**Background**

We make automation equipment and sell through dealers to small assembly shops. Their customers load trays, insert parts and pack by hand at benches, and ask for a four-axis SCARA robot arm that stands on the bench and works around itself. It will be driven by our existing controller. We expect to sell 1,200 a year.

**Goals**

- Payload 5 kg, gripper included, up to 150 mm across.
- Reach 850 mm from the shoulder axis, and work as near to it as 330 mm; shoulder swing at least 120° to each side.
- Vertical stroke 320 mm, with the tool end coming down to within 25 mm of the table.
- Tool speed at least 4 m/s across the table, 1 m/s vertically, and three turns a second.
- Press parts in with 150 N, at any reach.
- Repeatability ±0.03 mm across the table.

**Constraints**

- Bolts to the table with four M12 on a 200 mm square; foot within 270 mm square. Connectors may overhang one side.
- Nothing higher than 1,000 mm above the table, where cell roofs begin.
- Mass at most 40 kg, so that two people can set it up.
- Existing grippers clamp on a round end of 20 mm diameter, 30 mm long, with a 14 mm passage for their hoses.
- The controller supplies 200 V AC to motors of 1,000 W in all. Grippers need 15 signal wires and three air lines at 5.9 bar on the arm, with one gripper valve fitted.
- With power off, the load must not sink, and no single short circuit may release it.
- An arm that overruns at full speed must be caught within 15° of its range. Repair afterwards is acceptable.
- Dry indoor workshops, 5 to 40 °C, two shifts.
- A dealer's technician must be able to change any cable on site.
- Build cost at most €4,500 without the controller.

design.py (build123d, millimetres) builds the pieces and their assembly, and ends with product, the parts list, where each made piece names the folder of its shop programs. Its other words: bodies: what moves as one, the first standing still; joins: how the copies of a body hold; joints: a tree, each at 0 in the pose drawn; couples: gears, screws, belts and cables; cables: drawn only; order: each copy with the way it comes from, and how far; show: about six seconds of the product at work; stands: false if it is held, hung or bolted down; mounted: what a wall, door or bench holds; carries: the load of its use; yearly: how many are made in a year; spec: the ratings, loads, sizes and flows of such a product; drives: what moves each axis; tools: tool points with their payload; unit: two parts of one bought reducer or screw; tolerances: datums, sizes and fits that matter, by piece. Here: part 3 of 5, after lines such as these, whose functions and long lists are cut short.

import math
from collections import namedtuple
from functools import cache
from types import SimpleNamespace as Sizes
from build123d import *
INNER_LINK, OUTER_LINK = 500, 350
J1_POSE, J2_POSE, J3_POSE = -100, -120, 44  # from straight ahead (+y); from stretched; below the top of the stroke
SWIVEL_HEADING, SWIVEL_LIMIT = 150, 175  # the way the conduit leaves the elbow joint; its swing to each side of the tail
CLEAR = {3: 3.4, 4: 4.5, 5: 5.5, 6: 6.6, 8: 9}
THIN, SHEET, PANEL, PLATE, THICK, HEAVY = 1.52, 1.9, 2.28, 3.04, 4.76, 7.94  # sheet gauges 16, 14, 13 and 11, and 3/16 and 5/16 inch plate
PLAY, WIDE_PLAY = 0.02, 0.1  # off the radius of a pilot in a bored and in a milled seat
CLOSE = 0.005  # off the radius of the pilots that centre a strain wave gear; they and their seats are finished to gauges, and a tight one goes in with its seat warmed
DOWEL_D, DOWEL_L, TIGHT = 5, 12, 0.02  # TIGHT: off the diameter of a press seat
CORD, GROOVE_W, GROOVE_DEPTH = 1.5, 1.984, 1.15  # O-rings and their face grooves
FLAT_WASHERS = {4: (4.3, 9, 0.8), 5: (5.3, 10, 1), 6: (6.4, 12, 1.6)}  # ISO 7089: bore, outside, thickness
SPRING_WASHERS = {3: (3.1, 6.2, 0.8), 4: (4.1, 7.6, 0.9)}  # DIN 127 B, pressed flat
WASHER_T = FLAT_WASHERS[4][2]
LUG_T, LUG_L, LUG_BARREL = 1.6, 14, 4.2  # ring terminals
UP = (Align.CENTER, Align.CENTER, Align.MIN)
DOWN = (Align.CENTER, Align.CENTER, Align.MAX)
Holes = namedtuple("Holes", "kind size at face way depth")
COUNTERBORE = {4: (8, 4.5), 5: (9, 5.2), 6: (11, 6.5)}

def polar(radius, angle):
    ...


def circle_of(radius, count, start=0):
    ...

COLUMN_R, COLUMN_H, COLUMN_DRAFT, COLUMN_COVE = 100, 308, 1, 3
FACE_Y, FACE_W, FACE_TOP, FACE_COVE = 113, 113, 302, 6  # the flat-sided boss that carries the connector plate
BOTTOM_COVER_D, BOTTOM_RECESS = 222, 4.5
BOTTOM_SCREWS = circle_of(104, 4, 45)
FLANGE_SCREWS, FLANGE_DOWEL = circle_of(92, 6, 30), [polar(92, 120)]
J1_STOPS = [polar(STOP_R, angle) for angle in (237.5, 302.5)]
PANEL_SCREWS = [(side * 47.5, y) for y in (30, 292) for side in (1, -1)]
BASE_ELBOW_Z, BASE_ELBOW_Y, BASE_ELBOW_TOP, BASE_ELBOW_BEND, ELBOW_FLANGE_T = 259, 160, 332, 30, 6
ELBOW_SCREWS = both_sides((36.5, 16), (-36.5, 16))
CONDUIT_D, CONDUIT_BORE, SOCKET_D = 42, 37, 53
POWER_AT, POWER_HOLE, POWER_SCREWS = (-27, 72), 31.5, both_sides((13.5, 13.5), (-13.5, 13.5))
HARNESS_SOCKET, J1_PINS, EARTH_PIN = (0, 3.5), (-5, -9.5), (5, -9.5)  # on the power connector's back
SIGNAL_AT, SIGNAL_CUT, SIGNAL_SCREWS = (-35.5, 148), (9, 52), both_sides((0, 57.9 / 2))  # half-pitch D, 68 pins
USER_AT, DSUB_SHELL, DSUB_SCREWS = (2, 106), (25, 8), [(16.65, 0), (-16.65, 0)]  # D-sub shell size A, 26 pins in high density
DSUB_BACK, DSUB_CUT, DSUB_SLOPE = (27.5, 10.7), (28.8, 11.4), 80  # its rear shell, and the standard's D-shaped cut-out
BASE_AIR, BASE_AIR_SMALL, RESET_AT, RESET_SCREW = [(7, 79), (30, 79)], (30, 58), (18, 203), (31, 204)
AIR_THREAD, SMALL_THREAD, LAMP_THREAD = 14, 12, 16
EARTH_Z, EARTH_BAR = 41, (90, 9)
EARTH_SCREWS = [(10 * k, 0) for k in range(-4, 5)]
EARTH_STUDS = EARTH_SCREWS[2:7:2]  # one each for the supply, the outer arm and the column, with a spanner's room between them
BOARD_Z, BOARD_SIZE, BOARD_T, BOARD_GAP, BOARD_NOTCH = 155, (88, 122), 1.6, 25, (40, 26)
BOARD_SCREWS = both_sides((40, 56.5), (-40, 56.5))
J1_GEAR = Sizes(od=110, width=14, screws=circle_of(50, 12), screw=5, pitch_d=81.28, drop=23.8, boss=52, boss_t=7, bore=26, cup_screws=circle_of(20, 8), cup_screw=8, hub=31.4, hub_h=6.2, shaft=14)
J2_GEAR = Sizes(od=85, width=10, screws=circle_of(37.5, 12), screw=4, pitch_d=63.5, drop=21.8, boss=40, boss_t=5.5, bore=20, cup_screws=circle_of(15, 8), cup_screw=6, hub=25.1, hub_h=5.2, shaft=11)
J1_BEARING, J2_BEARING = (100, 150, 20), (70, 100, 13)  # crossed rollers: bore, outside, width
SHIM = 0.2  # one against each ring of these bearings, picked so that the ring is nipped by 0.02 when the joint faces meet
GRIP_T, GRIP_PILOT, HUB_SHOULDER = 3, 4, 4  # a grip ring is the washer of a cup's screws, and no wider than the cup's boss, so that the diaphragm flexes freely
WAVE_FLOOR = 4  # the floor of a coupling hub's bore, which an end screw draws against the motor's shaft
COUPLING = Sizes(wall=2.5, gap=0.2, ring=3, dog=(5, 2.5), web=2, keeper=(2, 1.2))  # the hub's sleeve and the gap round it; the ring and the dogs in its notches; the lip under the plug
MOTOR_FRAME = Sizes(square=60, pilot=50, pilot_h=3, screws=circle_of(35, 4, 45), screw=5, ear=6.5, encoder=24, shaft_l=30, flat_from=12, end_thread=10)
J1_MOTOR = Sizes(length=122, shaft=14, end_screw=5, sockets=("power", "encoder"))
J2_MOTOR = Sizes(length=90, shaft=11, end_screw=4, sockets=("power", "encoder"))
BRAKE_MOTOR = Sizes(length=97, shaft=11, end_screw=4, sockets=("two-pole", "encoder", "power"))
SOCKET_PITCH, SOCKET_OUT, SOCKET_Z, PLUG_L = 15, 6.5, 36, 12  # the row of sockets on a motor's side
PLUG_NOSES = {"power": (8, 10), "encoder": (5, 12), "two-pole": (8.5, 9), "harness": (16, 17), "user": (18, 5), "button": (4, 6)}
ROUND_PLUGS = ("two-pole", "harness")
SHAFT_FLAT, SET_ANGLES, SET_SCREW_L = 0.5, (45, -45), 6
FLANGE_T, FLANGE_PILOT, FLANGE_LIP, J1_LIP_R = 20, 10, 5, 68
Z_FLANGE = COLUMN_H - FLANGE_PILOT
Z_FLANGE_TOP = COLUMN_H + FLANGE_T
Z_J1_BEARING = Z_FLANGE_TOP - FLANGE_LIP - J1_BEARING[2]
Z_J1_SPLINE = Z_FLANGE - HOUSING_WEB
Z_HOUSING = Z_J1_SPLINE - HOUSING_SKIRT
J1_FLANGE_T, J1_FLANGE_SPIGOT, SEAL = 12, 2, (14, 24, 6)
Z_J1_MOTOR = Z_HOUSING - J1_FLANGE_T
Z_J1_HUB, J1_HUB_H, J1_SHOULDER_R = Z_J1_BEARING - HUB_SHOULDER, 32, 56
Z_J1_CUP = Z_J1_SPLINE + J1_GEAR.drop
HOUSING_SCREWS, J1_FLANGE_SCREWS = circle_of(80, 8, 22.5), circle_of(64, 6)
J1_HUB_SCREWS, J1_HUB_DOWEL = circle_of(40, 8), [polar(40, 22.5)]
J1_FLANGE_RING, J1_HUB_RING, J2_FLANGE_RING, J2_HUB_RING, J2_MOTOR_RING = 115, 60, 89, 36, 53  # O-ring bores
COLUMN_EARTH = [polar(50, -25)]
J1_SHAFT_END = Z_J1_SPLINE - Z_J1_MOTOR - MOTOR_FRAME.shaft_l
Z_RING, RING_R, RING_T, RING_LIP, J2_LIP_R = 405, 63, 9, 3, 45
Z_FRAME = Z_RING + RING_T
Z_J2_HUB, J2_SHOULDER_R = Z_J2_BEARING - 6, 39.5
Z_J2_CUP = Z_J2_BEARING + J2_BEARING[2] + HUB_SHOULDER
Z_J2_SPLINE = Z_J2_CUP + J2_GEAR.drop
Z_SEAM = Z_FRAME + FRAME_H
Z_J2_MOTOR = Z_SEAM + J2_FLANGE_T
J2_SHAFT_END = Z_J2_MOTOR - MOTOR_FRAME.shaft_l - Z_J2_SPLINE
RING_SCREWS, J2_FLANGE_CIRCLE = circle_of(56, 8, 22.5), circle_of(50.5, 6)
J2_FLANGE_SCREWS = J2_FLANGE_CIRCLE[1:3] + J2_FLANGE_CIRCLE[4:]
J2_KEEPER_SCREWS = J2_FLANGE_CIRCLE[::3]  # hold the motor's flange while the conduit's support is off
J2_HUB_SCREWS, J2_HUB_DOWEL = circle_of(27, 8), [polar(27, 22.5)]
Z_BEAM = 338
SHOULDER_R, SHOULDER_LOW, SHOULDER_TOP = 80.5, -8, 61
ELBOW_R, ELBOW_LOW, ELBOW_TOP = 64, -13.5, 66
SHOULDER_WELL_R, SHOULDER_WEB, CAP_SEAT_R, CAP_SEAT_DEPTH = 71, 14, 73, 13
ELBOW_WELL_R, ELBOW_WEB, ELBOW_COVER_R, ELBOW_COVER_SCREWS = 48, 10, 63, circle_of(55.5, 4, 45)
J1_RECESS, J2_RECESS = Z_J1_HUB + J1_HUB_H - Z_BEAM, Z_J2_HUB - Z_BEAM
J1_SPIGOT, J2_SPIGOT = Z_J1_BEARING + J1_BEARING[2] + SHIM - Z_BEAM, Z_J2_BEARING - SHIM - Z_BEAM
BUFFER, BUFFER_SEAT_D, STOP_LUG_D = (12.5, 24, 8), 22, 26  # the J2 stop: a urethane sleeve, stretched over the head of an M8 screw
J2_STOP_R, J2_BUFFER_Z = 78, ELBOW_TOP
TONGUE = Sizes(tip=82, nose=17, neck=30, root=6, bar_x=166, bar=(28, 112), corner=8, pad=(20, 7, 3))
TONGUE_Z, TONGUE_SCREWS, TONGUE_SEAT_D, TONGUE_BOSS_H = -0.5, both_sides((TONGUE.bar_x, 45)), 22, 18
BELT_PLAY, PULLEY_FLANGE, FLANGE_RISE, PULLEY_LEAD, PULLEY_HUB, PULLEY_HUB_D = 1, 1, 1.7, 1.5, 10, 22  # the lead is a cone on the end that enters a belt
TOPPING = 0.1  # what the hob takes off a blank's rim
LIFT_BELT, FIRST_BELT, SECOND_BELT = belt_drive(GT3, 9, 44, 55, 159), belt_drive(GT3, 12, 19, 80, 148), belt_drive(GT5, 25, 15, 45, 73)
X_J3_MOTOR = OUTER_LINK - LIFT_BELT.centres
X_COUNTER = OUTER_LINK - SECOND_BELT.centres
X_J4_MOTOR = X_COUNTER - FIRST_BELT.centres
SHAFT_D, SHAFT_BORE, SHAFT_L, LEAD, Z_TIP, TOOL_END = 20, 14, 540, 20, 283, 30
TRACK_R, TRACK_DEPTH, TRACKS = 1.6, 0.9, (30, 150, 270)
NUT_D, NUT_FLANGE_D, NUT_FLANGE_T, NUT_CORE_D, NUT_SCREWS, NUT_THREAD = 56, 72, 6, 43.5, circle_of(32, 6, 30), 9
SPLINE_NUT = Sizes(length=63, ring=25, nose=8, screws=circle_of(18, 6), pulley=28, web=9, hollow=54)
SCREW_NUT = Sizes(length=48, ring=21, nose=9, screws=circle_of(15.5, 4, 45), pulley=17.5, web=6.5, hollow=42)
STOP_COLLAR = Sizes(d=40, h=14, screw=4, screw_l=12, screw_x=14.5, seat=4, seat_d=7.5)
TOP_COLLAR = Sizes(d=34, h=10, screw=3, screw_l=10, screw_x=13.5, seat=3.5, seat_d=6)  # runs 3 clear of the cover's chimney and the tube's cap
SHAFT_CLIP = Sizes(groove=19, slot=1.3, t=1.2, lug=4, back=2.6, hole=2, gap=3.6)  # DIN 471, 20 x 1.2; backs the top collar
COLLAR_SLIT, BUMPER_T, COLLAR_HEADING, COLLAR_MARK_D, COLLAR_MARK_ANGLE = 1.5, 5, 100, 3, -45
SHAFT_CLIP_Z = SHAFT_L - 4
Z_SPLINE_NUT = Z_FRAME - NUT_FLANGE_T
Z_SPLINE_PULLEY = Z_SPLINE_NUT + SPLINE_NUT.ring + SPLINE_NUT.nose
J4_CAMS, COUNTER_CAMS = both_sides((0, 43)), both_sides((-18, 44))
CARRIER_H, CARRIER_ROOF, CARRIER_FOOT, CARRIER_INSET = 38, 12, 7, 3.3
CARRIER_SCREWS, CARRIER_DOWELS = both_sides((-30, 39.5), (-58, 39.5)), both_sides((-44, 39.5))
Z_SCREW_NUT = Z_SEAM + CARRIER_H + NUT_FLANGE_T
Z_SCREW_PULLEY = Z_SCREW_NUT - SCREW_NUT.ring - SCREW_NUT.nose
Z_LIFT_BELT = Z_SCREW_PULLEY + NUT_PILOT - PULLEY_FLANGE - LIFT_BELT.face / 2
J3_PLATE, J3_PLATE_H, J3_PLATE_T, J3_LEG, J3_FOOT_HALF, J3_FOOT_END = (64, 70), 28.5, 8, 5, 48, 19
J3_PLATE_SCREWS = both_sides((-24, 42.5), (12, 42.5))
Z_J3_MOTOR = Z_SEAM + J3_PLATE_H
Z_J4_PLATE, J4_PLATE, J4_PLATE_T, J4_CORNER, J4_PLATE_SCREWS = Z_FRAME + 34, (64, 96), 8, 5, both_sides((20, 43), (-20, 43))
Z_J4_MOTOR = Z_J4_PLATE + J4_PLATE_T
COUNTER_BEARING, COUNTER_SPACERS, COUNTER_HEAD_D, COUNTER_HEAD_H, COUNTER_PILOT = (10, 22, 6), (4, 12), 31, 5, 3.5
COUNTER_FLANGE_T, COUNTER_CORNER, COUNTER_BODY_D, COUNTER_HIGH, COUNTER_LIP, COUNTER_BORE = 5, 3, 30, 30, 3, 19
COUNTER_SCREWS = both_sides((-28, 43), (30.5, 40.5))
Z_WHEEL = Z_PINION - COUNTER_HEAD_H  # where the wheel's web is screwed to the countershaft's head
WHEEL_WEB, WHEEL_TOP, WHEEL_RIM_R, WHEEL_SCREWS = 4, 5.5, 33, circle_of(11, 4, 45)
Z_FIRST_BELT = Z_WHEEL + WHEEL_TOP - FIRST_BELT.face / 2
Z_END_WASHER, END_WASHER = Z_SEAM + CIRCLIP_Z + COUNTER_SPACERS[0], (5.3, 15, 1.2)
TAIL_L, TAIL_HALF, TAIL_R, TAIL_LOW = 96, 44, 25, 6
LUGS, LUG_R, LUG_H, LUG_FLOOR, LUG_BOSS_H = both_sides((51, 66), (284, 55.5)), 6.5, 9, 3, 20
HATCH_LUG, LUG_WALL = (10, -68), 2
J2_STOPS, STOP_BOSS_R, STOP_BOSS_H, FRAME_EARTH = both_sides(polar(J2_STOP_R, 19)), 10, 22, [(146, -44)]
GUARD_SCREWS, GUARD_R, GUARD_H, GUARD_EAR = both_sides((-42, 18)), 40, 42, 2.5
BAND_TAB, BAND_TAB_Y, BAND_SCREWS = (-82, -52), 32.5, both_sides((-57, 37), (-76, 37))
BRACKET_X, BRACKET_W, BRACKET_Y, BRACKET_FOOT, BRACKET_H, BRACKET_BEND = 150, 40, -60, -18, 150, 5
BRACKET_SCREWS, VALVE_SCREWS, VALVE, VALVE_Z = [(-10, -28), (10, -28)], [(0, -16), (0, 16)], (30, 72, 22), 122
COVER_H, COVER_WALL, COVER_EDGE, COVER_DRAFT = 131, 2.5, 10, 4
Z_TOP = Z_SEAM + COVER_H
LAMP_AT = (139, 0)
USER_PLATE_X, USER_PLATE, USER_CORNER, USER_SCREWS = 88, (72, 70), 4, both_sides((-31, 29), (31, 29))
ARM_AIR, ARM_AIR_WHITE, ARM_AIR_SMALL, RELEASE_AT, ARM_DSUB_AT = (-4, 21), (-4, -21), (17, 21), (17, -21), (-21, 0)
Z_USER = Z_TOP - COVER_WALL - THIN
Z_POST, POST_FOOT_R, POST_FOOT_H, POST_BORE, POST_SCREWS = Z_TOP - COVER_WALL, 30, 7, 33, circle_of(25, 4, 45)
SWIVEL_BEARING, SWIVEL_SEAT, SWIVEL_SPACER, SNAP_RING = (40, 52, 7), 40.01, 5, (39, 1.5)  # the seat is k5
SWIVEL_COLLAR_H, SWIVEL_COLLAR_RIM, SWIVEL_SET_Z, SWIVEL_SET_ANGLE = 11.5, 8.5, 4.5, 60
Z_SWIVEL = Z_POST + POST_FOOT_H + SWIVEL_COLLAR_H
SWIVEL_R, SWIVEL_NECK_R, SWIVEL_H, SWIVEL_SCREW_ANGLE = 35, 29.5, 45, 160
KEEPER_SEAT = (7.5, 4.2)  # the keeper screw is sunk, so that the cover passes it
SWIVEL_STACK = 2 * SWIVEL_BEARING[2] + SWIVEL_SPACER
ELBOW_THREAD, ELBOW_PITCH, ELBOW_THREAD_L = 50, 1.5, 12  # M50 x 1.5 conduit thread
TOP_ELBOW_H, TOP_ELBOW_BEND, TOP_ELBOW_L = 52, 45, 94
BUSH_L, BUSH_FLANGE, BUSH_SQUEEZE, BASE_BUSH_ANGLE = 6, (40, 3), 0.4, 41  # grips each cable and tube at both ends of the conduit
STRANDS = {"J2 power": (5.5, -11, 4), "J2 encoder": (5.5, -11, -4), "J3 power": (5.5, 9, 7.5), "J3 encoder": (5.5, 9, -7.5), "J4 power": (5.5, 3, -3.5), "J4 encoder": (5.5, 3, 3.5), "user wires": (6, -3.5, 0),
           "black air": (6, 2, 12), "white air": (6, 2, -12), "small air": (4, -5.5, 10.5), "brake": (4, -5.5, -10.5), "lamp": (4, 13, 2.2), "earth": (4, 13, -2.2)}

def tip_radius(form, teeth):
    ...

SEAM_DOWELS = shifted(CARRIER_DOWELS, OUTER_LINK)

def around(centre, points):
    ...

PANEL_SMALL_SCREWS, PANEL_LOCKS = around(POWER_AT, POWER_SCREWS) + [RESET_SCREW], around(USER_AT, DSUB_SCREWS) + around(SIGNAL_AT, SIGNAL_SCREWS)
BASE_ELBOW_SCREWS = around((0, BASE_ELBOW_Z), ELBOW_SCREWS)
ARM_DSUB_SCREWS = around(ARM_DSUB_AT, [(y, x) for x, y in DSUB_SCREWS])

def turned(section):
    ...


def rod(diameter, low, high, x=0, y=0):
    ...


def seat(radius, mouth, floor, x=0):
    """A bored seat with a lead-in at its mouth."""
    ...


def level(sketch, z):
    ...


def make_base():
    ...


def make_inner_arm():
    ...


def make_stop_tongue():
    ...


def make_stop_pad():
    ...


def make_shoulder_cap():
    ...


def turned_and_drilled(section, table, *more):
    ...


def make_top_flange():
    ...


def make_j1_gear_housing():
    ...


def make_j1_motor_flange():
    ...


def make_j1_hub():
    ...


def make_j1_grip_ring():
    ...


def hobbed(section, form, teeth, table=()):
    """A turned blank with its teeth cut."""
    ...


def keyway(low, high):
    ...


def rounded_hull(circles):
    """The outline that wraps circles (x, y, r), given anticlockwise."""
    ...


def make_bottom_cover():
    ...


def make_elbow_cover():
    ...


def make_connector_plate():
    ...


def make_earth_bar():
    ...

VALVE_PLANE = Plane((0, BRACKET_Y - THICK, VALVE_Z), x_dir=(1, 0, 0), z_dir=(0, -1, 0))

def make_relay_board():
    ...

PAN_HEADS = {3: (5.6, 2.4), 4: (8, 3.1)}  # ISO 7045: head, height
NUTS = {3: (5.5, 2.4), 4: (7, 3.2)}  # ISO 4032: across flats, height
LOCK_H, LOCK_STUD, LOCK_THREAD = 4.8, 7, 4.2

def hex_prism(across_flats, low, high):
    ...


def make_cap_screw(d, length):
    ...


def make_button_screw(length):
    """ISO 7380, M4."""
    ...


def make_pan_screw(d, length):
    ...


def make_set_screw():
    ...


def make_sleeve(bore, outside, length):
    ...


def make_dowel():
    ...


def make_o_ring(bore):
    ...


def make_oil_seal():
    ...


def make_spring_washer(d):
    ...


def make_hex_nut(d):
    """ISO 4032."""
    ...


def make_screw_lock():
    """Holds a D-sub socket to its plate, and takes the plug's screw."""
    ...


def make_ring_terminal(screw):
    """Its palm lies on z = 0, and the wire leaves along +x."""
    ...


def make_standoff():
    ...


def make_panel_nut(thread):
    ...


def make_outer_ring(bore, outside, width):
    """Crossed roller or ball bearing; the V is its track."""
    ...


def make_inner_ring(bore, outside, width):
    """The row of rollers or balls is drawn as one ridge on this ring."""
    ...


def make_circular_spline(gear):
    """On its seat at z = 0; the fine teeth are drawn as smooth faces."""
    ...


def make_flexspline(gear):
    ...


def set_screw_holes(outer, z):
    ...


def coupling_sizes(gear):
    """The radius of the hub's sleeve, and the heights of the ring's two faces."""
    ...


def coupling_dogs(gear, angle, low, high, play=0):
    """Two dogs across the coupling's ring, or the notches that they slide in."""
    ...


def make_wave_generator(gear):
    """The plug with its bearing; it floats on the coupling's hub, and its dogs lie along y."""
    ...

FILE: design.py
def make_coupling_ring(gear):
    sleeve, low, top = coupling_sizes(gear)
    with BuildPart() as ring:
        with Locations((0, 0, low)):
            add(make_sleeve(2 * (sleeve + COUPLING.gap), gear.hub - 2 * COUPLING.gap, COUPLING.ring))
        add([coupling_dogs(gear, angle, low, top, PLAY) for angle in (0, 90)], mode=Mode.SUBTRACT)
    return ring.part


def make_coupling_hub(gear, motor, shaft_end):
    """Its bore is stepped, so that it stops on the motor's shaft at height shaft_end; its dogs lie along x."""
    (sleeve, _, top), end, floor = coupling_sizes(gear), gear.width + gear.hub_h, shaft_end - WAVE_FLOOR
    with BuildPart() as hub:
        add([rod(2 * sleeve, floor, top), rod(2 * (sleeve + COUPLING.keeper[0]), 0, COUPLING.keeper[1]), rod(gear.hub, top, end), coupling_dogs(gear, 0, top - COUPLING.dog[1], top)])
        add([seat(gear.shaft / 2, end, shaft_end), rod(CLEAR[motor.end_screw], floor, shaft_end), *set_screw_holes(gear.hub / 2, gear.width + gear.hub_h / 2)], mode=Mode.SUBTRACT)
    return hub.part


def socket_place(motor, kind):
    """The mouth of a socket; all open toward the motor's tail."""
    return MOTOR_FRAME.square / 2 + SOCKET_OUT, SOCKET_PITCH * ((len(motor.sockets) - 1) / 2 - motor.sockets.index(kind)), -SOCKET_Z


def make_motor_stator(motor):
    """The flange's face is z = 0 and the shaft points to +z; a brake lies inside the case."""
    frame, length = MOTOR_FRAME, motor.length - MOTOR_FRAME.encoder
    with BuildPart() as case:
        with BuildSketch():
            Rectangle(frame.square, frame.square)
            chamfer(vertices(), 2)
        extrude(amount=-length)
        with BuildSketch(Plane.XY.offset(-frame.ear)):  # corner reliefs for the screws and their key
            for x, y in frame.screws:
                SlotCenterPoint((1.2 * x, 1.2 * y), (x, y), 2 * frame.screw + 1)
        extrude(amount=-length, mode=Mode.SUBTRACT)
        add(turned([(0, 0), (frame.pilot / 2 - CLOSE, 0), (frame.pilot / 2 - CLOSE, frame.pilot_h, 0.5), (0, frame.pilot_h)]))
        with Locations((frame.square / 2, 0, -SOCKET_Z)):
            Box(2 * SOCKET_OUT, len(motor.sockets) * SOCKET_PITCH, 2 * PLUG_L - 4, align=(Align.MIN, Align.CENTER, Align.MIN))
        add([Pos(*socket_place(motor, kind)) * plug_nose(kind) for kind in motor.sockets], mode=Mode.SUBTRACT)
        add([rod(CLEAR[frame.screw], -frame.ear, 0, x, y) for x, y in frame.screws], mode=Mode.SUBTRACT)
        add([rod(motor.shaft + 0.06, 2 - length, frame.pilot_h), rod(frame.square / 2 + 1, 10 - length, -10)], mode=Mode.SUBTRACT)
    return case.part


def make_motor_rotor(motor):
    frame, length, r = MOTOR_FRAME, motor.length - MOTOR_FRAME.encoder, motor.shaft / 2
    with BuildPart() as rotor:
        add(turned([(0, 2.1 - length), (r, 2.1 - length), (r, 10.1 - length), (frame.square / 4, 10.1 - length), (frame.square / 4, -10.1), (r, -10.1), (r, frame.shaft_l, 0.5), (0, frame.shaft_l)]))
        add([Rot(0, 0, angle) * Solid.make_box(2, motor.shaft, frame.shaft_l, Plane((r - SHAFT_FLAT, -r, frame.flat_from))) for angle in SET_ANGLES], mode=Mode.SUBTRACT)
        add(rod(motor.end_screw, frame.shaft_l - frame.end_thread, frame.shaft_l), mode=Mode.SUBTRACT)
    return rotor.part


def make_motor_encoder(motor):
    with BuildPart() as cap:
        with BuildSketch(Plane.XY.offset(-motor.length)):
            Rectangle(MOTOR_FRAME.square - 1, MOTOR_FRAME.square - 1)
            chamfer(vertices(), MOTOR_FRAME.square * 0.29)
        extrude(amount=MOTOR_FRAME.encoder)
        chamfer(cap.edges().group_by(Axis.Z)[0], 2)
    return cap.part


def plug_nose(kind, tight=0):
    """Round plugs are keyed by a flat; the others by one cut corner."""
    width, length = (size + 2 * tight for size in PLUG_NOSES[kind])
    with BuildPart() as nose:
        with BuildSketch():
            if kind in ROUND_PLUGS:
                Circle(length / 2)
                split(bisect_by=Plane.YZ.offset(width - length / 2), keep=Keep.BOTTOM)
            else:
                Rectangle(width, length)
                chamfer(vertices().sort_by(Axis((0, 0, 0), (1, 1, 0)))[-1], 2)
        extrude(amount=PLUG_L - 2)
    return nose.part


def make_plug(kind):
    with BuildPart() as plug:
        add(plug_nose(kind, TIGHT))
        Box(*[size + 2 for size in PLUG_NOSES[kind]], PLUG_L, align=DOWN)
        chamfer(plug.edges().group_by(Axis.Z)[0], 1.5)
    return plug.part


def flanged_pulley(drive, open_below=False):
    """The small pulley of a drive, not yet bored; the middle of its teeth is z = 0. If it is open below, it ends there in a cone."""
    r, half = tip_radius(drive.form, drive.small), drive.face / 2
    foot = (r + TOPPING, -half - PULLEY_FLANGE, PULLEY_LEAD) if open_below else (r + TOPPING, -half)
    with BuildPart() as pulley:
        add(hobbed([(0, foot[1]), foot, (r + TOPPING, half), (0, half)], drive.form, drive.small))
        add([rod(2 * (r + drive.form.pitch / 2 + 0.3), z, z + PULLEY_FLANGE) for z in (half, -half - PULLEY_FLANGE)[:2 - open_below]])
    return pulley.part


J3_SET_Z, J4_SET_Z = (side * (drive.face / 2 + PULLEY_FLANGE + PULLEY_HUB / 2) for side, drive in ((-1, LIFT_BELT), (1, FIRST_BELT)))


def make_motor_pulley(drive, set_z, flange):
    """The hub's set screws are at height set_z and the motor's flange at height flange; the bore's step stops on the end of the shaft."""
    with BuildPart() as pulley:
        add([flanged_pulley(drive, drive is FIRST_BELT), rod(PULLEY_HUB_D, set_z - PULLEY_HUB / 2, set_z + PULLEY_HUB / 2)])
        box = pulley.part.bounding_box()
        add([seat(BRAKE_MOTOR.shaft / 2, box.max.Z, flange - MOTOR_FRAME.shaft_l), rod(CLEAR[BRAKE_MOTOR.end_screw], box.min.Z, box.max.Z), *set_screw_holes(PULLEY_HUB_D / 2, set_z)], mode=Mode.SUBTRACT)
    return pulley.part


def make_countershaft_pinion():
    half = SECOND_BELT.face / 2 + PULLEY_FLANGE
    with BuildPart() as pinion:
        add(flanged_pulley(SECOND_BELT))
        add([seat(COUNTER_BEARING[0] / 2, -half, half), keyway(-half, half)], mode=Mode.SUBTRACT)
    return pinion.part


def belt_point(drive, s, h):
    """The point s along the belt from behind the small pulley, h outside the pitch line."""
    half, wrap = drive.teeth * drive.form.pitch / 2, drive.r1 * (math.pi / 2 - drive.lean)
    side, s = (1, abs(s)) if 0 <= s <= half else (-1, abs(s) if s < 0 else 2 * half - s)
    run = drive.centres * math.cos(drive.lean)
    turn = math.pi - min(s, wrap) / drive.r1 - max(s - wrap - run, 0) / drive.r2
    along = min(max(s - wrap, 0), run) / run
    r = drive.r1 + (drive.r2 - drive.r1) * along + h
    return drive.centres * along + r * math.cos(turn), side * r * math.sin(turn)


def make_belt(drive):
    """The small pulley is at the origin, the large one along +x."""
    form = drive.form
    tooth = [(-u, depth) for u, depth in form.tooth[::-1]] + form.tooth
    with BuildPart() as belt:
        with BuildSketch():
            add(rounded_hull([(0, 0, drive.r1 + form.back), (drive.centres, 0, drive.r2 + form.back)]))
            Polygon(*[belt_point(drive, k * form.pitch + u, -form.land - depth) for k in range(drive.teeth) for u, depth in tooth][::-1], align=None, mode=Mode.SUBTRACT)
        extrude(amount=drive.width / 2, both=True)
    return belt.part


def make_spline_shaft():
    """Hollow, with a right-hand ball track that runs out at the top, and three straight ones; the tool end has a 1 mm flat and a 4 mm conical seat."""
    r, track = SHAFT_D / 2, SHAFT_D / 2 - TRACK_DEPTH + TRACK_R
    start, clip = TOOL_END + STOP_COLLAR.h + LEAD, SHAFT_CLIP_Z + SHAFT_CLIP.slot
    helix = Helix(LEAD, LEAD, track)
    groove = sweep(Plane(helix @ 0, z_dir=helix % 0) * Circle(TRACK_R), helix, is_frenet=True)
    with BuildPart() as shaft:
        add(turned([(SHAFT_BORE / 2, 0, 0.5), (r, 0, 0.5), (r, SHAFT_CLIP_Z), (SHAFT_CLIP.groove / 2, SHAFT_CLIP_Z), (SHAFT_CLIP.groove / 2, clip), (r, clip), (r, SHAFT_L, 0.5), (SHAFT_BORE / 2, SHAFT_L, 0.5)]))
        for k in range(math.ceil((SHAFT_L + TRACK_R - start) / LEAD)):
            add(Pos(0, 0, start + k * LEAD) * Rot(0, 0, 90) * groove, mode=Mode.SUBTRACT)
        add([rod(2 * TRACK_R, -1, SHAFT_L + 1, *polar(track + 0.15, angle)) for angle in TRACKS], mode=Mode.SUBTRACT)
        add([Solid.make_box(SHAFT_D, 2, 10, Plane((-r, r - 1, 10))), Solid.make_cone(3, 0, 3, Plane((-r - 1, 0, 15), z_dir=(1, 0, 0)))], mode=Mode.SUBTRACT)
    return shaft.part


def make_nut_flange(nut):
    """The outer ring of a nut's own support bearing; the flange's outer face is z = 0."""
    r, c = NUT_CORE_D / 2 + 0.3, nut.ring / 2
    ring = [(r, 0), (NUT_FLANGE_D / 2, 0, 0.5), (NUT_FLANGE_D / 2, NUT_FLANGE_T), (NUT_D / 2 - 0.01, NUT_FLANGE_T), (NUT_D / 2 - 0.01, nut.ring, 0.5), (r, nut.ring), (r, c + 2), (r + 2, c), (r, c - 2)]
    return turned_and_drilled(ring, [Holes("drill", CLEAR[4], NUT_SCREWS, 0, 1, NUT_FLANGE_T)])


def make_nut(nut):
    r, c, face = NUT_CORE_D / 2 - PLAY / 2, nut.ring / 2, nut.ring + nut.nose
    low, bore, neck = face - nut.length, SHAFT_D / 2 + 0.03, 17.5
    with BuildPart() as body:
        add(turned([(bore, low, 0.5), (neck, low, 0.5), (neck, 0), (r, 0), (r, c - 2.27), (r + 2.27, c), (r, c + 2.27), (r, face, 0.5), (bore, face, 0.5)]))
        if nut is SPLINE_NUT:  # its rows of balls
            add([rod(2 * TRACK_R - 0.06, low + 8, face - 8, *polar(SHAFT_D / 2 - TRACK_DEPTH + TRACK_R + 0.15, angle)) for angle in TRACKS])
        add([rod(5, face - NUT_THREAD, face, x, y) for x, y in nut.screws], mode=Mode.SUBTRACT)
    return body.part


# ================================================================ bought: conduit fittings, connectors, lamp, valve
def pipe_bend(outside, bore, radius):
    """A quarter bend that leaves the origin along +z and ends along +x."""
    with BuildPart() as bend:
        with BuildSketch():
            Circle(outside / 2)
            Circle(bore / 2, mode=Mode.SUBTRACT)
        revolve(axis=Axis((radius, 0, 0), (0, 1, 0)), revolution_arc=90)
    return bend.part


def conduit_socket(length):
    """Takes the corrugated conduit; its locking clip lies in a window on each side."""
    r, inner = SOCKET_D / 2, CONDUIT_D / 2 + 0.3
    with BuildPart() as socket:
        add(turned([(CONDUIT_BORE / 2, 0), (r, 0, 1), (r, length, 1), (inner, length, 1), (inner, 8), (CONDUIT_BORE / 2, 8)]))
        with Locations((0, r, length - 10), (0, -r, length - 10)):
            Box(SOCKET_D, 6, 9, mode=Mode.SUBTRACT)
            Box(20, 6, 6)
        add(rod(SOCKET_D, 0, length), mode=Mode.INTERSECT)
    return socket.part


def make_base_elbow():
    """Its flange lies on z = 0, and the conduit leaves along +y."""
    out = BASE_ELBOW_Y - FACE_Y - PANEL
    with BuildPart() as elbow:
        with BuildSketch():
            Rectangle(88, 76)
            chamfer(vertices(), 15)
            fillet(vertices(), 8)
            with Locations(*ELBOW_SCREWS):
                Circle(CLEAR[4] / 2, mode=Mode.SUBTRACT)
            Circle(CONDUIT_BORE / 2, mode=Mode.SUBTRACT)
        extrude(amount=ELBOW_FLANGE_T)
        add(make_sleeve(CONDUIT_BORE, SOCKET_D - 2, out - BASE_ELBOW_BEND))
        add(Pos(0, 0, out - BASE_ELBOW_BEND) * Rot(0, 0, 90) * pipe_bend(SOCKET_D - 2, CONDUIT_BORE, BASE_ELBOW_BEND))
        add(Pos(0, BASE_ELBOW_BEND, out) * Rot(-90, 0, 90) * conduit_socket(BASE_ELBOW_TOP - BASE_ELBOW_Z - BASE_ELBOW_BEND))
    return elbow.part


def make_swivel_elbow():
    """Its shoulder lies on z = 0, and the conduit leaves along +x."""
    neck, bore, rise = CONDUIT_D / 2 + 1, CONDUIT_BORE / 2, TOP_ELBOW_H - TOP_ELBOW_BEND
    with BuildPart() as elbow:
        add(turned([(bore, -ELBOW_THREAD_L), (ELBOW_THREAD / 2, -ELBOW_THREAD_L, 1), (ELBOW_THREAD / 2, 0), (27.5, 0), (27.5, 5, 2), (neck, 5), (neck, rise), (bore, rise)]))
        add(Pos(0, 0, rise) * pipe_bend(2 * neck, CONDUIT_BORE, TOP_ELBOW_BEND))
        add(Pos(TOP_ELBOW_BEND, 0, TOP_ELBOW_H) * Rot(0, 90, 0) * conduit_socket(TOP_ELBOW_L - TOP_ELBOW_BEND))
    return elbow.part


def make_harness_bush():
    """Its flange lies on z = 0."""
    r = POST_BORE / 2 + BUSH_SQUEEZE
    with BuildPart() as bush:
        add(turned([(0, -BUSH_L), (r, -BUSH_L, 1), (r, 0), (BUSH_FLANGE[0] / 2, 0), (BUSH_FLANGE[0] / 2, BUSH_FLANGE[1]), (0, BUSH_FLANGE[1])]))
        add([rod(d + 0.1, -BUSH_L, BUSH_FLANGE[1], x, y) for d, x, y in STRANDS.values()], mode=Mode.SUBTRACT)
    return bush.part


CONNECTOR_FLANGE, CONNECTOR_BACK, FITTING_BACK, FITTING_H, BUTTON_BACK, LAMP_BACK, HOOD_H, HOOD_SHOULDER = 1.5, 10, 14, 20, 12, 20, 38, 23


def make_power_connector():
    """On all panel parts the plate's outer face is z = 0; this one has its flange behind the plate, and a socket for the harness in its back."""
    with BuildPart() as connector:
        with BuildSketch(Plane.XY.offset(-PANEL)):
            RectangleRounded(34, 34, 3)
            with Locations(*POWER_SCREWS):
                Circle(CLEAR[3] / 2, mode=Mode.SUBTRACT)
        extrude(amount=-CONNECTOR_FLANGE)
        add([rod(26, -CONNECTOR_BACK, -PANEL), rod(POWER_HOLE - 0.5, -PANEL, 20)])
        add([rod(26, 6, 20), Pos(*HARNESS_SOCKET, -CONNECTOR_BACK) * plug_nose("harness")], mode=Mode.SUBTRACT)
        add([rod(1.6, 6, 16, x, y) for x, y in circle_of(9.5, 12) + circle_of(4.5, 6)] + [Solid.make_box(3, 2, 14, Plane((-1.5, 11.8, 6)))])
    return connector.part


def d_shell(length, width):
    """The D of a connector, so long over its rounded corners."""
    r = width / 4
    with BuildSketch() as shell:
        Trapezoid(length + 2 * r * (1 / math.tan(math.radians(DSUB_SLOPE / 2)) - 1), width, DSUB_SLOPE, rotation=180)
        fillet(vertices(), r)
    return shell.sketch


def d_connector(flange, screws, shell, back):
    with BuildPart() as connector:
        with BuildSketch():
            RectangleRounded(*flange, 1)
            with Locations(*screws):
                Circle(CLEAR[3] / 2, mode=Mode.SUBTRACT)
        extrude(amount=CONNECTOR_FLANGE)
        extrude(d_shell(*shell), amount=CONNECTOR_FLANGE + 6, dir=(0, 0, 1))
        extrude(level(d_shell(shell[0] - 2, shell[1] - 2), CONNECTOR_FLANGE + 5), amount=1, dir=(0, 0, 1), mode=Mode.SUBTRACT)
        extrude(d_shell(*back), amount=CONNECTOR_BACK, dir=(0, 0, -1))
    return connector.part


def make_user_socket():
    """The harness plugs into its back."""
    with BuildPart() as socket:
        add(d_connector((40, 12.5), DSUB_SCREWS, DSUB_SHELL, DSUB_BACK))
        add(Pos(0, 0, -CONNECTOR_BACK) * plug_nose("user"), mode=Mode.SUBTRACT)
    return socket.part


def make_signal_connector():
    return d_connector((68, 11), [(y, x) for x, y in SIGNAL_SCREWS], (49, 7), (48, 7))


def make_user_plug():
    """A hooded 26-pin plug on the socket; its lead leaves at the top."""
    low = CONNECTOR_FLANGE + LOCK_H
    with BuildPart() as hood:
        with BuildSketch(Plane.XZ):
            Polygon((-22, low), (22, low), (22, HOOD_SHOULDER), (12, HOOD_SHOULDER), (12, HOOD_H), (-12, HOOD_H), (-12, HOOD_SHOULDER), (-22, HOOD_SHOULDER), align=None)
            fillet(vertices(), 1.5)
        extrude(amount=7, both=True)
        extrude(level(d_shell(*[size + 1.5 for size in DSUB_SHELL]), low), amount=LOCK_H - 0.5, dir=(0, 0, -1))
        extrude(d_shell(*[size + 0.1 for size in DSUB_SHELL]), amount=CONNECTOR_FLANGE + 6, dir=(0, 0, 1), mode=Mode.SUBTRACT)
        add([rod(CLEAR[3], low, HOOD_SHOULDER, x, y) for x, y in DSUB_SCREWS], mode=Mode.SUBTRACT)
        for x in (8, -8):  # the sunk screws that join its halves
            head = Plane((x, -7, HOOD_SHOULDER + 6), z_dir=(0, -1, 0)).location * Pos(0, 0, -PAN_HEADS[3][1])
            add(head * rod(PAN_HEADS[3][0] + 0.6, 0, PAN_HEADS[3][1]), mode=Mode.SUBTRACT)
            add(head * make_pan_screw(3, 8))
    return hood.part


def make_air_fitting(thread, tube):
    """Bulkhead push-in union."""
    r = tube / 2 + 3.2
    with BuildPart() as fitting:
        add(turned([(0, -FITTING_BACK), (thread / 2, -FITTING_BACK, 0.5), (thread / 2, 0), (r, 0), (r, FITTING_H - 6, 0.6), (r - 2, FITTING_H - 6), (r - 2, FITTING_H - 4), (r - 0.6, FITTING_H - 4), (r - 0.6, FITTING_H, 0.6), (0, FITTING_H)]))
        add(hex_prism(thread + 2, 0, 3))
        add([rod(tube, FITTING_H - 12, FITTING_H), rod(tube, -FITTING_BACK, 12 - FITTING_BACK), rod(tube - 2, -FITTING_BACK, FITTING_H)], mode=Mode.SUBTRACT)
    return fitting.part


def make_button():
    """Its socket is in its back."""
    section = [(0, -BUTTON_BACK), (SMALL_THREAD / 2, -BUTTON_BACK, 0.5), (SMALL_THREAD / 2, 0), (7, 0), (7, 2, 0.8), (4.5, 2), (4.5, 5, 0.8), (0, 5)]
    return turned_and_drilled(section, [], Pos(0, 0, -BUTTON_BACK) * plug_nose("button"))


LAMP_BEZEL_H, LENS_R, LENS_H, LENS_FLUTES = 11, 12, 15, 16


def make_lamp_body():
    """Its socket is in its back."""
    section = [(0, -LAMP_BACK), (LAMP_THREAD / 2, -LAMP_BACK, 0.5), (LAMP_THREAD / 2, 0), (14.5, 0), (14.5, 1.5), (13, 1.5), (13, LAMP_BEZEL_H, 0.8), (0, LAMP_BEZEL_H)]
    return turned_and_drilled(section, [], Pos(0, 0, -LAMP_BACK) * plug_nose("two-pole"))


def dome(r):
    body = rod(2 * r, LAMP_BEZEL_H, LAMP_BEZEL_H + LENS_H - LENS_R + r)
    return body.fillet(r - 1, [body.edges().sort_by(Axis.Z)[-1]])


def make_lamp_lens():
    with BuildPart() as lens:
        add(dome(LENS_R))
        with BuildSketch():  # flutes
            with PolarLocations(LENS_R, LENS_FLUTES):
                Rectangle(1.5 * LENS_R, 0.8)
        extrude(amount=LAMP_BEZEL_H + LENS_H, mode=Mode.SUBTRACT)
        add(dome(LENS_R - 0.5))
    return lens.part


Y_LEAN, Y_STEM, Y_PORTS = 24, 28, [(4.5, 26), (-4.5, 42)]  # ports: across, and beyond the stem


def y_frame():
    return Pos(0, 0, FITTING_H) * Rot(0, Y_LEAN, 0) * Pos(0, 0, 2)


def make_y_connector():
    """Plugs into a fitting on a stub of tube, and feeds two tubes."""
    with BuildPart() as connector:
        add([rod(6, FITTING_H - 12, FITTING_H + 2)])
        with Locations(y_frame()):
            add([rod(5, 0, Y_STEM), rod(10, Y_STEM - 8, Y_STEM + 8), rod(14, Y_STEM + 4, Y_STEM + 20), *[rod(10, Y_STEM + 10, Y_STEM + end - 2.5, 0, y) for y, end in Y_PORTS]])
            add([rod(d, Y_STEM + end - depth, Y_STEM + end, 0, y) for y, end in Y_PORTS for d, depth in ((7, 2.5), (10.5, 1))])  # release collars
    return connector.part


def make_valve():
    """Solenoid valve for a gripper, a plain block with two elbow fittings on top."""
    width, height, depth = VALVE
    with BuildPart() as valve:
        Box(width, height, depth, align=UP)
        chamfer(valve.edges().filter_by(Axis.Y), 2)
        for x, top in ((-7, 20), (7, 24)):
            add(Solid.make_cylinder(5, top, Plane((x, height / 2, depth / 2), z_dir=(0, 1, 0))))
            add(Solid.make_cylinder(3.5, 13, Plane((x, height / 2 + top - 5, depth / 2))))
        add([rod(CLEAR[3], 0, depth, x, y) for x, y in VALVE_SCREWS], mode=Mode.SUBTRACT)
    return valve.part


# ================================================================ where the pieces sit
def spots(frame, points, z=0, turn=Location()):
    return [frame * Pos(x, y, z) * turn for x, y in points]


FLIP = Rot(180, 0, 0)
BASE = Location()
ARM1 = Rot(0, 0, 90 + J1_POSE)
ELBOW = ARM1 * Pos(INNER_LINK, 0, 0)
ARM2 = ELBOW * Rot(0, 0, J2_POSE)
NOSE = ARM2 * Pos(OUTER_LINK, 0, 0)
J3_AXIS, J4_AXIS, COUNTER = (ARM2 * Pos(x, 0, 0) for x in (X_J3_MOTOR, X_J4_MOTOR, X_COUNTER))
SWIVEL = Pos(ELBOW.position) * Rot(0, 0, SWIVEL_HEADING)
FACE = Pos(0, -FACE_Y, 0) * Rot(90, 0, 0)
FRONT = FACE * Pos(0, 0, PANEL)
BOARD = Pos(0, BOARD_GAP - FACE_Y, BOARD_Z) * Rot(-90, 0, 0)
USER = ARM2 * Pos(USER_PLATE_X, 0, Z_USER)
USER_TOP = USER * Pos(0, 0, THIN)
LAMP = ARM2 * Pos(*LAMP_AT, Z_TOP)
BRACKET = ARM2 * Pos(BRACKET_X, 0, Z_FRAME)
VALVE_SEAT = BRACKET * VALVE_PLANE.location
J1_CUP, J2_CUP = ARM1 * Pos(0, 0, Z_J1_SPLINE) * FLIP, ELBOW * Pos(0, 0, Z_J2_SPLINE)
J1_MOTOR_AT = Pos(0, 0, Z_J1_MOTOR) * Rot(0, 0, -90)
J2_MOTOR_AT = ARM2 * Pos(0, 0, Z_J2_MOTOR) * Rot(0, 0, 180) * FLIP
J3_MOTOR_AT = J3_AXIS * Pos(0, 0, Z_J3_MOTOR) * FLIP
J4_MOTOR_AT = J4_AXIS * Pos(0, 0, Z_J4_MOTOR) * Rot(0, 0, 180) * FLIP
MOTORS = [(J1_MOTOR, J1_MOTOR_AT), (J2_MOTOR, J2_MOTOR_AT), (BRAKE_MOTOR, J3_MOTOR_AT), (BRAKE_MOTOR, J4_MOTOR_AT)]
PLUGS = {kind: [frame * Pos(*socket_place(motor, kind)) for motor, frame in MOTORS if kind in motor.sockets] for kind in PLUG_NOSES}
LAMP_PLUG = LAMP * Pos(0, 0, -LAMP_BACK)
J1_WAVE, J2_WAVE = Pos(0, 0, Z_J1_SPLINE) * FLIP, ARM2 * Pos(0, 0, Z_J2_SPLINE)
J3_PULLEY, J4_PULLEY = J3_AXIS * Pos(0, 0, Z_LIFT_BELT), J4_AXIS * Pos(0, 0, Z_FIRST_BELT)
Z_STOP_COLLAR, Z_TOP_COLLAR = Z_TIP + TOOL_END, Z_TIP + SHAFT_CLIP_Z - TOP_COLLAR.h
STOP_COLLAR_AT, TOP_COLLAR_AT = (NOSE * Pos(0, 0, z) * Rot(0, 0, COLLAR_HEADING) for z in (Z_STOP_COLLAR, Z_TOP_COLLAR))
SWIVEL_COLLAR_AT = ARM2 * Pos(0, 0, Z_POST + POST_FOOT_H) * Rot(0, 0, SWIVEL_SET_ANGLE)
SWIVEL_HOUSING_AT = SWIVEL * Pos(0, 0, Z_SWIVEL) * Rot(0, 0, SWIVEL_SCREW_ANGLE)
STOP_PIN = ELBOW * Pos(-J2_STOP_R, 0, Z_BEAM + J2_BUFFER_Z)
TONGUE_AT = ARM1 * Pos(0, 0, Z_BEAM + TONGUE_Z - HEAVY)
STOP_PADS = [TONGUE_AT * Pos(TONGUE.tip + TONGUE.pad[0] / 2, side * TONGUE.nose / 2, HEAVY / 2) * Rot(-90 * side, 0, 0) for side in (1, -1)]
CAMS = [frame * Pos(x, y, z) * Rot(0, 0, 180 * (y < 0)) for frame, cams, z in ((COUNTER, COUNTER_CAMS, Z_SEAM), (J4_AXIS, J4_CAMS, Z_J4_PLATE)) for x, y in cams]
BUTTONS = [FRONT * Pos(*RESET_AT), USER_TOP * Pos(*RELEASE_AT)]
USER_SOCKETS = [FRONT * Pos(*USER_AT), USER_TOP * Pos(*ARM_DSUB_AT) * Rot(0, 0, 90)]
HARNESS_PLUG = FRONT * Pos(*POWER_AT) * Pos(*HARNESS_SOCKET, -CONNECTOR_BACK)
USER_WIRE_PLUGS, BUTTON_PLUGS = ([part * Pos(0, 0, -back) for part in parts] for parts, back in ((USER_SOCKETS, CONNECTOR_BACK), (BUTTONS, BUTTON_BACK)))
LOCKS = spots(FRONT, PANEL_LOCKS, CONNECTOR_FLANGE) + spots(USER_TOP, ARM_DSUB_SCREWS, CONNECTOR_FLANGE)
# each earth stud is locked to the bar by a nut of its own, and its terminal lies between this and a second nut
EARTH_POSTS = [FACE * Pos(x, EARTH_Z, -PLATE) * Rot(0, 0, 90) * FLIP for x, _ in EARTH_STUDS]
BAR_LUGS = [post * Pos(0, 0, NUTS[3][1]) for post in EARTH_POSTS]
EARTH_LUGS = [Pos(*COLUMN_EARTH[0], Z_J1_MOTOR) * Rot(0, 0, -90) * FLIP, ARM2 * Pos(*FRAME_EARTH[0], Z_SEAM) * Rot(0, 0, 180)]
OUTWARD = Rot(0, 90, 0)  # a screw whose head points along +x


def set_screws(frame, shaft, z):
    return [frame * Rot(0, 0, angle) * Pos(shaft / 2 - SHAFT_FLAT + SET_SCREW_L, 0, z) * OUTWARD for angle in SET_ANGLES]


def collar_screw(collar, frame):
    return "ISO4762", collar.screw, collar.screw_l, [frame * Pos(collar.screw_x, collar.seat, collar.h / 2) * Rot(-90, 0, 0)]


# name: standard, diameter, length, places; a flipped screw has its head below
# all that turn or hold a drive, a stop or the conduit are set with medium thread locker
# the J1 stop bolts and the stop tongue's screws are of grade 12.9
SCREWS = {
    "Bottom cover screw": ("ISO7380", 4, 8, spots(BASE, BOTTOM_SCREWS, BOTTOM_RECESS - THIN, FLIP)),
    "Top flange screw": ("ISO4762", 6, 25, spots(BASE, FLANGE_SCREWS, Z_FLANGE_TOP - COUNTERBORE[6][1])),
    "J1 stop bolt": ("ISO4762", 8, 16, spots(BASE, J1_STOPS, Z_FLANGE_TOP)),
    "Gear housing screw": ("ISO4762", 5, 20, spots(BASE, HOUSING_SCREWS, Z_J1_SPLINE, FLIP)),
    "J1 spline screw": ("ISO4762", 5, 25, spots(BASE, J1_GEAR.screws, Z_J1_SPLINE - J1_GEAR.width, FLIP)),
    "J1 cup screw": ("ISO4762", J1_GEAR.cup_screw, 20, spots(ARM1, J1_GEAR.cup_screws, Z_J1_CUP - J1_GEAR.boss_t - GRIP_T, FLIP)),
    "J1 flange screw": ("ISO4762", 4, 20, spots(BASE, J1_FLANGE_SCREWS, Z_J1_MOTOR, FLIP)),
    "J1 motor screw": ("ISO4762", 5, 14, spots(BASE, MOTOR_FRAME.screws, Z_J1_MOTOR - MOTOR_FRAME.ear, FLIP)),

    "J1 end screw": ("ISO4762", J1_MOTOR.end_screw, 12, [J1_WAVE * Pos(0, 0, J1_SHAFT_END - WAVE_FLOOR) * FLIP]),
    "J1 set screw": ("ISO4026", 4, SET_SCREW_L, set_screws(J1_WAVE, J1_GEAR.shaft, J1_GEAR.width + J1_GEAR.hub_h / 2)),
    "J1 hub screw": ("ISO4762", 6, 25, spots(ARM1, J1_HUB_SCREWS, Z_BEAM + J1_RECESS + SHOULDER_WEB + FLAT_WASHERS[6][2])),
    "J2 hub screw": ("ISO4762", 5, 20, spots(ELBOW, J2_HUB_SCREWS, Z_J2_HUB - ELBOW_WEB - FLAT_WASHERS[5][2], FLIP)),
    "Elbow cover screw": ("ISO7380", 4, 8, spots(ELBOW, ELBOW_COVER_SCREWS, Z_BEAM + ELBOW_LOW - THIN, FLIP)),
    "Bearing ring screw": ("ISO4762", 4, 12, spots(ARM2, RING_SCREWS, Z_RING + COUNTERBORE[4][1], FLIP)),
    "J2 cup screw": ("ISO4762", J2_GEAR.cup_screw, 16, spots(ELBOW, J2_GEAR.cup_screws, Z_J2_CUP + J2_GEAR.boss_t + GRIP_T)),
    "J2 spline screw": ("ISO4762", 4, 20, spots(ARM2, J2_GEAR.screws, Z_J2_SPLINE + J2_GEAR.width)),
    "J2 flange screw": ("ISO4762", 4, 20, spots(ARM2, J2_FLANGE_SCREWS, Z_J2_MOTOR + PLATE)),
    "J2 keeper screw": ("ISO4762", 4, 16, spots(ARM2, J2_KEEPER_SCREWS, Z_J2_MOTOR)),
    "J2 motor screw": ("ISO4762", 5, 12, spots(ARM2, MOTOR_FRAME.screws, Z_J2_MOTOR + MOTOR_FRAME.ear)),
    "J2 end screw": ("ISO4762", J2_MOTOR.end_screw, 12, [J2_WAVE * Pos(0, 0, J2_SHAFT_END - WAVE_FLOOR) * FLIP]),
    "J2 set screw": ("ISO4026", 4, SET_SCREW_L, set_screws(J2_WAVE, J2_GEAR.shaft, J2_GEAR.width + J2_GEAR.hub_h / 2)),
    "J2 stop bolt": ("ISO4762", 8, 12, spots(ARM2, J2_STOPS, Z_FRAME, FLIP)),
    "Stop pin": ("ISO4762", 8, 20, [STOP_PIN]),
    "Stop tongue screw": ("ISO4762", 8, 25, spots(TONGUE_AT, TONGUE_SCREWS, 0, FLIP)),
    "Spline nut screw": ("ISO4762", 4, 16, spots(NOSE, NUT_SCREWS, Z_SPLINE_NUT, FLIP)),
    "Screw nut screw": ("ISO4762", 4, 12, spots(NOSE, NUT_SCREWS, Z_SCREW_NUT)),
    "Spline pulley screw": ("ISO4762", 5, 16, spots(NOSE, SPLINE_NUT.screws, Z_SPLINE_PULLEY + SPLINE_NUT.web)),
    "Screw pulley screw": ("ISO4762", 5, 14, spots(NOSE, SCREW_NUT.screws, Z_SCREW_PULLEY - SCREW_NUT.web, FLIP)),
    "Carrier screw": ("ISO4762", 4, 16, spots(NOSE, CARRIER_SCREWS, Z_SEAM + CARRIER_FOOT)),
    "J3 plate screw": ("ISO4762", 4, 16, spots(J3_AXIS, J3_PLATE_SCREWS, Z_SEAM + J3_LEG + WASHER_T)),
    "J4 plate screw": ("ISO4762", 4, 20, spots(J4_AXIS, J4_PLATE_SCREWS, Z_J4_MOTOR + WASHER_T)),
    "Countershaft housing screw": ("ISO4762", 4, 16, spots(COUNTER, COUNTER_SCREWS, Z_SEAM + COUNTER_FLANGE_T + WASHER_T)),
    "Countershaft end screw": ("ISO4762", 5, 12, [COUNTER * Pos(0, 0, Z_END_WASHER + END_WASHER[2])]),
    "Wheel screw": ("ISO7380", 4, 8, spots(COUNTER, WHEEL_SCREWS, Z_WHEEL - WHEEL_WEB, FLIP)),
    "J3 motor screw": ("ISO4762", 5, 14, spots(J3_AXIS, MOTOR_FRAME.screws, Z_J3_MOTOR + MOTOR_FRAME.ear)),
    "J4 motor screw": ("ISO4762", 5, 14, spots(J4_AXIS, MOTOR_FRAME.screws, Z_J4_MOTOR + MOTOR_FRAME.ear)),
    "J3 set screw": ("ISO4026", 4, SET_SCREW_L, set_screws(J3_PULLEY, BRAKE_MOTOR.shaft, J3_SET_Z)),
    "J4 set screw": ("ISO4026", 4, SET_SCREW_L, set_screws(J4_PULLEY, BRAKE_MOTOR.shaft, J4_SET_Z)),
    "Collar screw": collar_screw(STOP_COLLAR, STOP_COLLAR_AT),
    "Top collar screw": collar_screw(TOP_COLLAR, TOP_COLLAR_AT),
    "Guard screw": ("ISO7045", 3, 8, spots(NOSE, GUARD_SCREWS, Z_FRAME - GUARD_EAR, FLIP)),
    "Band screw": ("ISO7380", 4, 8, spots(ARM2, BAND_SCREWS, Z_FRAME + TAIL_LOW - SHEET, FLIP)),
    "Bracket screw": ("ISO7380", 4, 10, spots(BRACKET, BRACKET_SCREWS, -THICK, FLIP)),
    "Valve screw": ("ISO4762", 3, 25, spots(VALVE_SEAT, VALVE_SCREWS, VALVE[2])),
    "Cover screw": ("ISO4762", 4, 10, spots(ARM2, LUGS, Z_SEAM + LUG_FLOOR)),
    "Hatch screw": ("ISO4762", 4, 10, spots(ARM2, [HATCH_LUG], Z_SEAM + LUG_FLOOR)),
    "User plate screw": ("ISO4762", 4, 8, spots(USER_TOP, USER_SCREWS, COVER_WALL)),
    "User plug screw": ("ISO7045", 3, 20, spots(USER_TOP, ARM_DSUB_SCREWS, HOOD_SHOULDER)),
    "Swivel post screw": ("ISO4762", 4, 14, spots(ARM2, POST_SCREWS, Z_USER - 2 * PLATE, FLIP)),
    "Swivel set screw": ("ISO4026", 4, SET_SCREW_L, [SWIVEL_COLLAR_AT * Pos(SWIVEL_BEARING[0] / 2 + SET_SCREW_L, 0, SWIVEL_SET_Z) * OUTWARD]),
    "Swivel keeper screw": ("ISO4762", 4, 8, [SWIVEL_HOUSING_AT * Pos(SWIVEL_R - KEEPER_SEAT[1], 0, SWIVEL_STACK / 2) * OUTWARD]),
    "Connector plate screw": ("ISO4762", 4, 10, spots(FRONT, PANEL_SCREWS)),
    "Base elbow screw": ("ISO4762", 4, 12, spots(FRONT, BASE_ELBOW_SCREWS, ELBOW_FLANGE_T)),
    "Connector screw": ("ISO7045", 3, 8, spots(FRONT, PANEL_SMALL_SCREWS)),
    "Standoff screw": ("ISO7045", 3, 8, spots(FRONT, around((0, BOARD_Z), BOARD_SCREWS))),
    "Board screw": ("ISO7045", 3, 6, spots(BOARD, BOARD_SCREWS, BOARD_T)),
    "Earth bar screw": ("ISO7045", 3, 6, spots(FRONT, around((0, EARTH_Z), [at for at in EARTH_SCREWS if at not in EARTH_STUDS]))),
    "Earth stud": ("ISO7045", 3, 16, spots(FRONT, around((0, EARTH_Z), EARTH_STUDS))),
    "Earth screw": ("ISO4762", 4, 8, [lug * Pos(0, 0, LUG_T + SPRING_WASHERS[4][2]) for lug in EARTH_LUGS]),
}


def under(*names):
    """The places of the plain washers under these screws' heads."""
    return [place * Pos(0, 0, -FLAT_WASHERS[SCREWS[name][1]][2]) for name in names for place in SCREWS[name][3]]


WASHERS = under("Countershaft housing screw", "J4 plate screw", "J3 plate screw")


def screws(name):
    standard, d, length, places = SCREWS[name]
    shape = {"ISO4762": lambda: make_cap_screw(d, length), "ISO7380": lambda: make_button_screw(length), "ISO7045": lambda: make_pan_screw(d, length), "ISO4026": make_set_screw}[standard]()
    return [place * shape for place in places]


def each(places, piece):
    return [place * piece for place in places]


if __name__ == "__main__":
    assembly = Compound(children=[
        BASE * make_base(),  # Base-1
        Pos(0, 0, BOTTOM_RECESS - THIN) * make_bottom_cover(),  # Bottom cover-1
        Pos(0, 0, Z_FLANGE) * make_top_flange(),  # Top flange-1
        *each(spots(BASE, FLANGE_DOWEL, COLUMN_H - 5.5) + spots(ARM1, J1_HUB_DOWEL, Z_BEAM + J1_RECESS - 5.5) + spots(ELBOW, J2_HUB_DOWEL, Z_J2_HUB - 4.5) + spots(ARM2, SEAM_DOWELS, Z_SEAM - 6.5), make_dowel()),  # Dowel
        Pos(0, 0, Z_J1_BEARING) * make_outer_ring(*J1_BEARING),  # J1 bearing outer ring-1
        ARM1 * Pos(0, 0, Z_J1_BEARING) * make_inner_ring(*J1_BEARING),  # J1 bearing inner ring-1
        Pos(0, 0, Z_J1_BEARING - SHIM) * make_sleeve(2 * J1_LIP_R, J1_BEARING[1] - 0.1, SHIM),  # J1 outer shim-1
        Pos(0, 0, Z_BEAM + J1_SPIGOT - SHIM) * make_sleeve(J1_BEARING[0] + 0.1, 2 * J1_SHOULDER_R, SHIM),  # J1 inner shim-1
        Pos(0, 0, Z_HOUSING) * make_j1_gear_housing(),  # J1 gear housing-1
        J1_WAVE * make_circular_spline(J1_GEAR),  # J1 circular spline-1
        J1_CUP * make_flexspline(J1_GEAR),  # J1 flexspline-1
        J1_WAVE * make_wave_generator(J1_GEAR),  # J1 wave generator-1
        J1_WAVE * make_coupling_ring(J1_GEAR),  # J1 coupling ring-1
        J1_WAVE * make_coupling_hub(J1_GEAR, J1_MOTOR, J1_SHAFT_END),  # J1 coupling hub-1
        ARM1 * Pos(0, 0, Z_J1_CUP - J1_GEAR.boss_t - GRIP_T) * make_j1_grip_ring(),  # J1 grip ring-1
        ARM1 * Pos(0, 0, Z_J1_HUB) * make_j1_hub(),  # J1 hub-1
        Pos(0, 0, Z_J1_HUB + J1_HUB_H - GROOVE_DEPTH / 2) * make_o_ring(J1_HUB_RING),  # J1 hub O-ring-1
        Pos(0, 0, Z_J1_MOTOR) * make_j1_motor_flange(),  # J1 motor flange-1
        Pos(0, 0, Z_HOUSING - GROOVE_DEPTH / 2) * make_o_ring(J1_FLANGE_RING),  # J1 flange O-ring-1
        Pos(0, 0, Z_HOUSING - SEAL[2]) * make_oil_seal(),  # J1 oil seal-1
        J1_MOTOR_AT * make_motor_stator(J1_MOTOR),  # J1 motor stator-1
        Pos(0, 0, Z_J1_MOTOR) * make_motor_rotor(J1_MOTOR),  # J1 motor rotor-1
        J1_MOTOR_AT * make_motor_encoder(J1_MOTOR),  # J1 encoder-1
        FACE * make_connector_plate(),  # Connector plate-1
        FRONT * Pos(0, BASE_ELBOW_Z, 0) * make_base_elbow(),  # Base elbow-1
        FRONT * Pos(*POWER_AT) * make_power_connector(),  # Power connector-1
        FRONT * Pos(*SIGNAL_AT) * Rot(0, 0, 90) * make_signal_connector(),  # Signal connector-1
        *each(USER_SOCKETS, make_user_socket()),  # User socket
        *each(LOCKS, make_screw_lock()),  # Screw lock
        *each(spots(FACE, PANEL_SMALL_SCREWS[:-1], -CONNECTOR_FLANGE, FLIP) + spots(FACE, [RESET_SCREW] + PANEL_LOCKS, 0, FLIP) + spots(USER, ARM_DSUB_SCREWS, 0, FLIP), make_hex_nut(3)),  # Connector nut
        *each(spots(FACE, BASE_ELBOW_SCREWS, 0, FLIP), make_hex_nut(4)),  # Base elbow nut
        *each(BAR_LUGS, make_ring_terminal(3)),  # Earth bar terminal
        *each([lug * Pos(0, 0, LUG_T) for lug in BAR_LUGS], make_spring_washer(3)),  # Earth stud washer
        *each(EARTH_POSTS + [lug * Pos(0, 0, LUG_T + SPRING_WASHERS[3][2]) for lug in BAR_LUGS], make_hex_nut(3)),  # Earth nut
        *each(EARTH_LUGS, make_ring_terminal(4)),  # Earth terminal
        *each([lug * Pos(0, 0, LUG_T) for lug in EARTH_LUGS], make_spring_washer(4)),  # Earth screw washer
        *each([FRONT * Pos(*BASE_AIR[0]), USER_TOP * Pos(*ARM_AIR)], make_air_fitting(AIR_THREAD, 6)),  # Black air fitting
        *each([FRONT * Pos(*BASE_AIR[1]), USER_TOP * Pos(*ARM_AIR_WHITE)], make_air_fitting(AIR_THREAD, 6)),  # White air fitting
        *each([FRONT * Pos(*BASE_AIR_SMALL), USER_TOP * Pos(*ARM_AIR_SMALL)], make_air_fitting(SMALL_THREAD, 4)),  # Small air fitting
        *each(BUTTONS, make_button()),  # Push button
        *each(spots(FACE, BASE_AIR, -3) + spots(USER, [ARM_AIR, ARM_AIR_WHITE], -3), make_panel_nut(AIR_THREAD)),  # Fitting nut
        *each(spots(FACE, [BASE_AIR_SMALL, RESET_AT], -3) + spots(USER, [ARM_AIR_SMALL, RELEASE_AT], -3), make_panel_nut(SMALL_THREAD)),  # Small nut
        FACE * Pos(0, EARTH_Z, -PLATE) * make_earth_bar(),  # Earth bar-1
        *each(spots(BOARD, BOARD_SCREWS, -BOARD_GAP), make_standoff()),  # Board standoff
        BOARD * make_relay_board(),  # Relay board-1
        ARM1 * Pos(0, 0, Z_BEAM) * make_inner_arm(),  # Inner arm-1
        ARM1 * Pos(0, 0, Z_BEAM + SHOULDER_TOP) * make_shoulder_cap(),  # Shoulder cap-1
        ELBOW * Pos(0, 0, Z_BEAM + ELBOW_LOW - THIN) * make_elbow_cover(),  # Elbow cover-1
        STOP_PIN * make_sleeve(*BUFFER),  # Stop buffer-1
        TONGUE_AT * make_stop_tongue(),  # Stop tongue-1
        *each(STOP_PADS, make_stop_pad()),  # Stop pad
        *each(under("J1 hub screw"), make_sleeve(*FLAT_WASHERS[6])),  # J1 hub washer
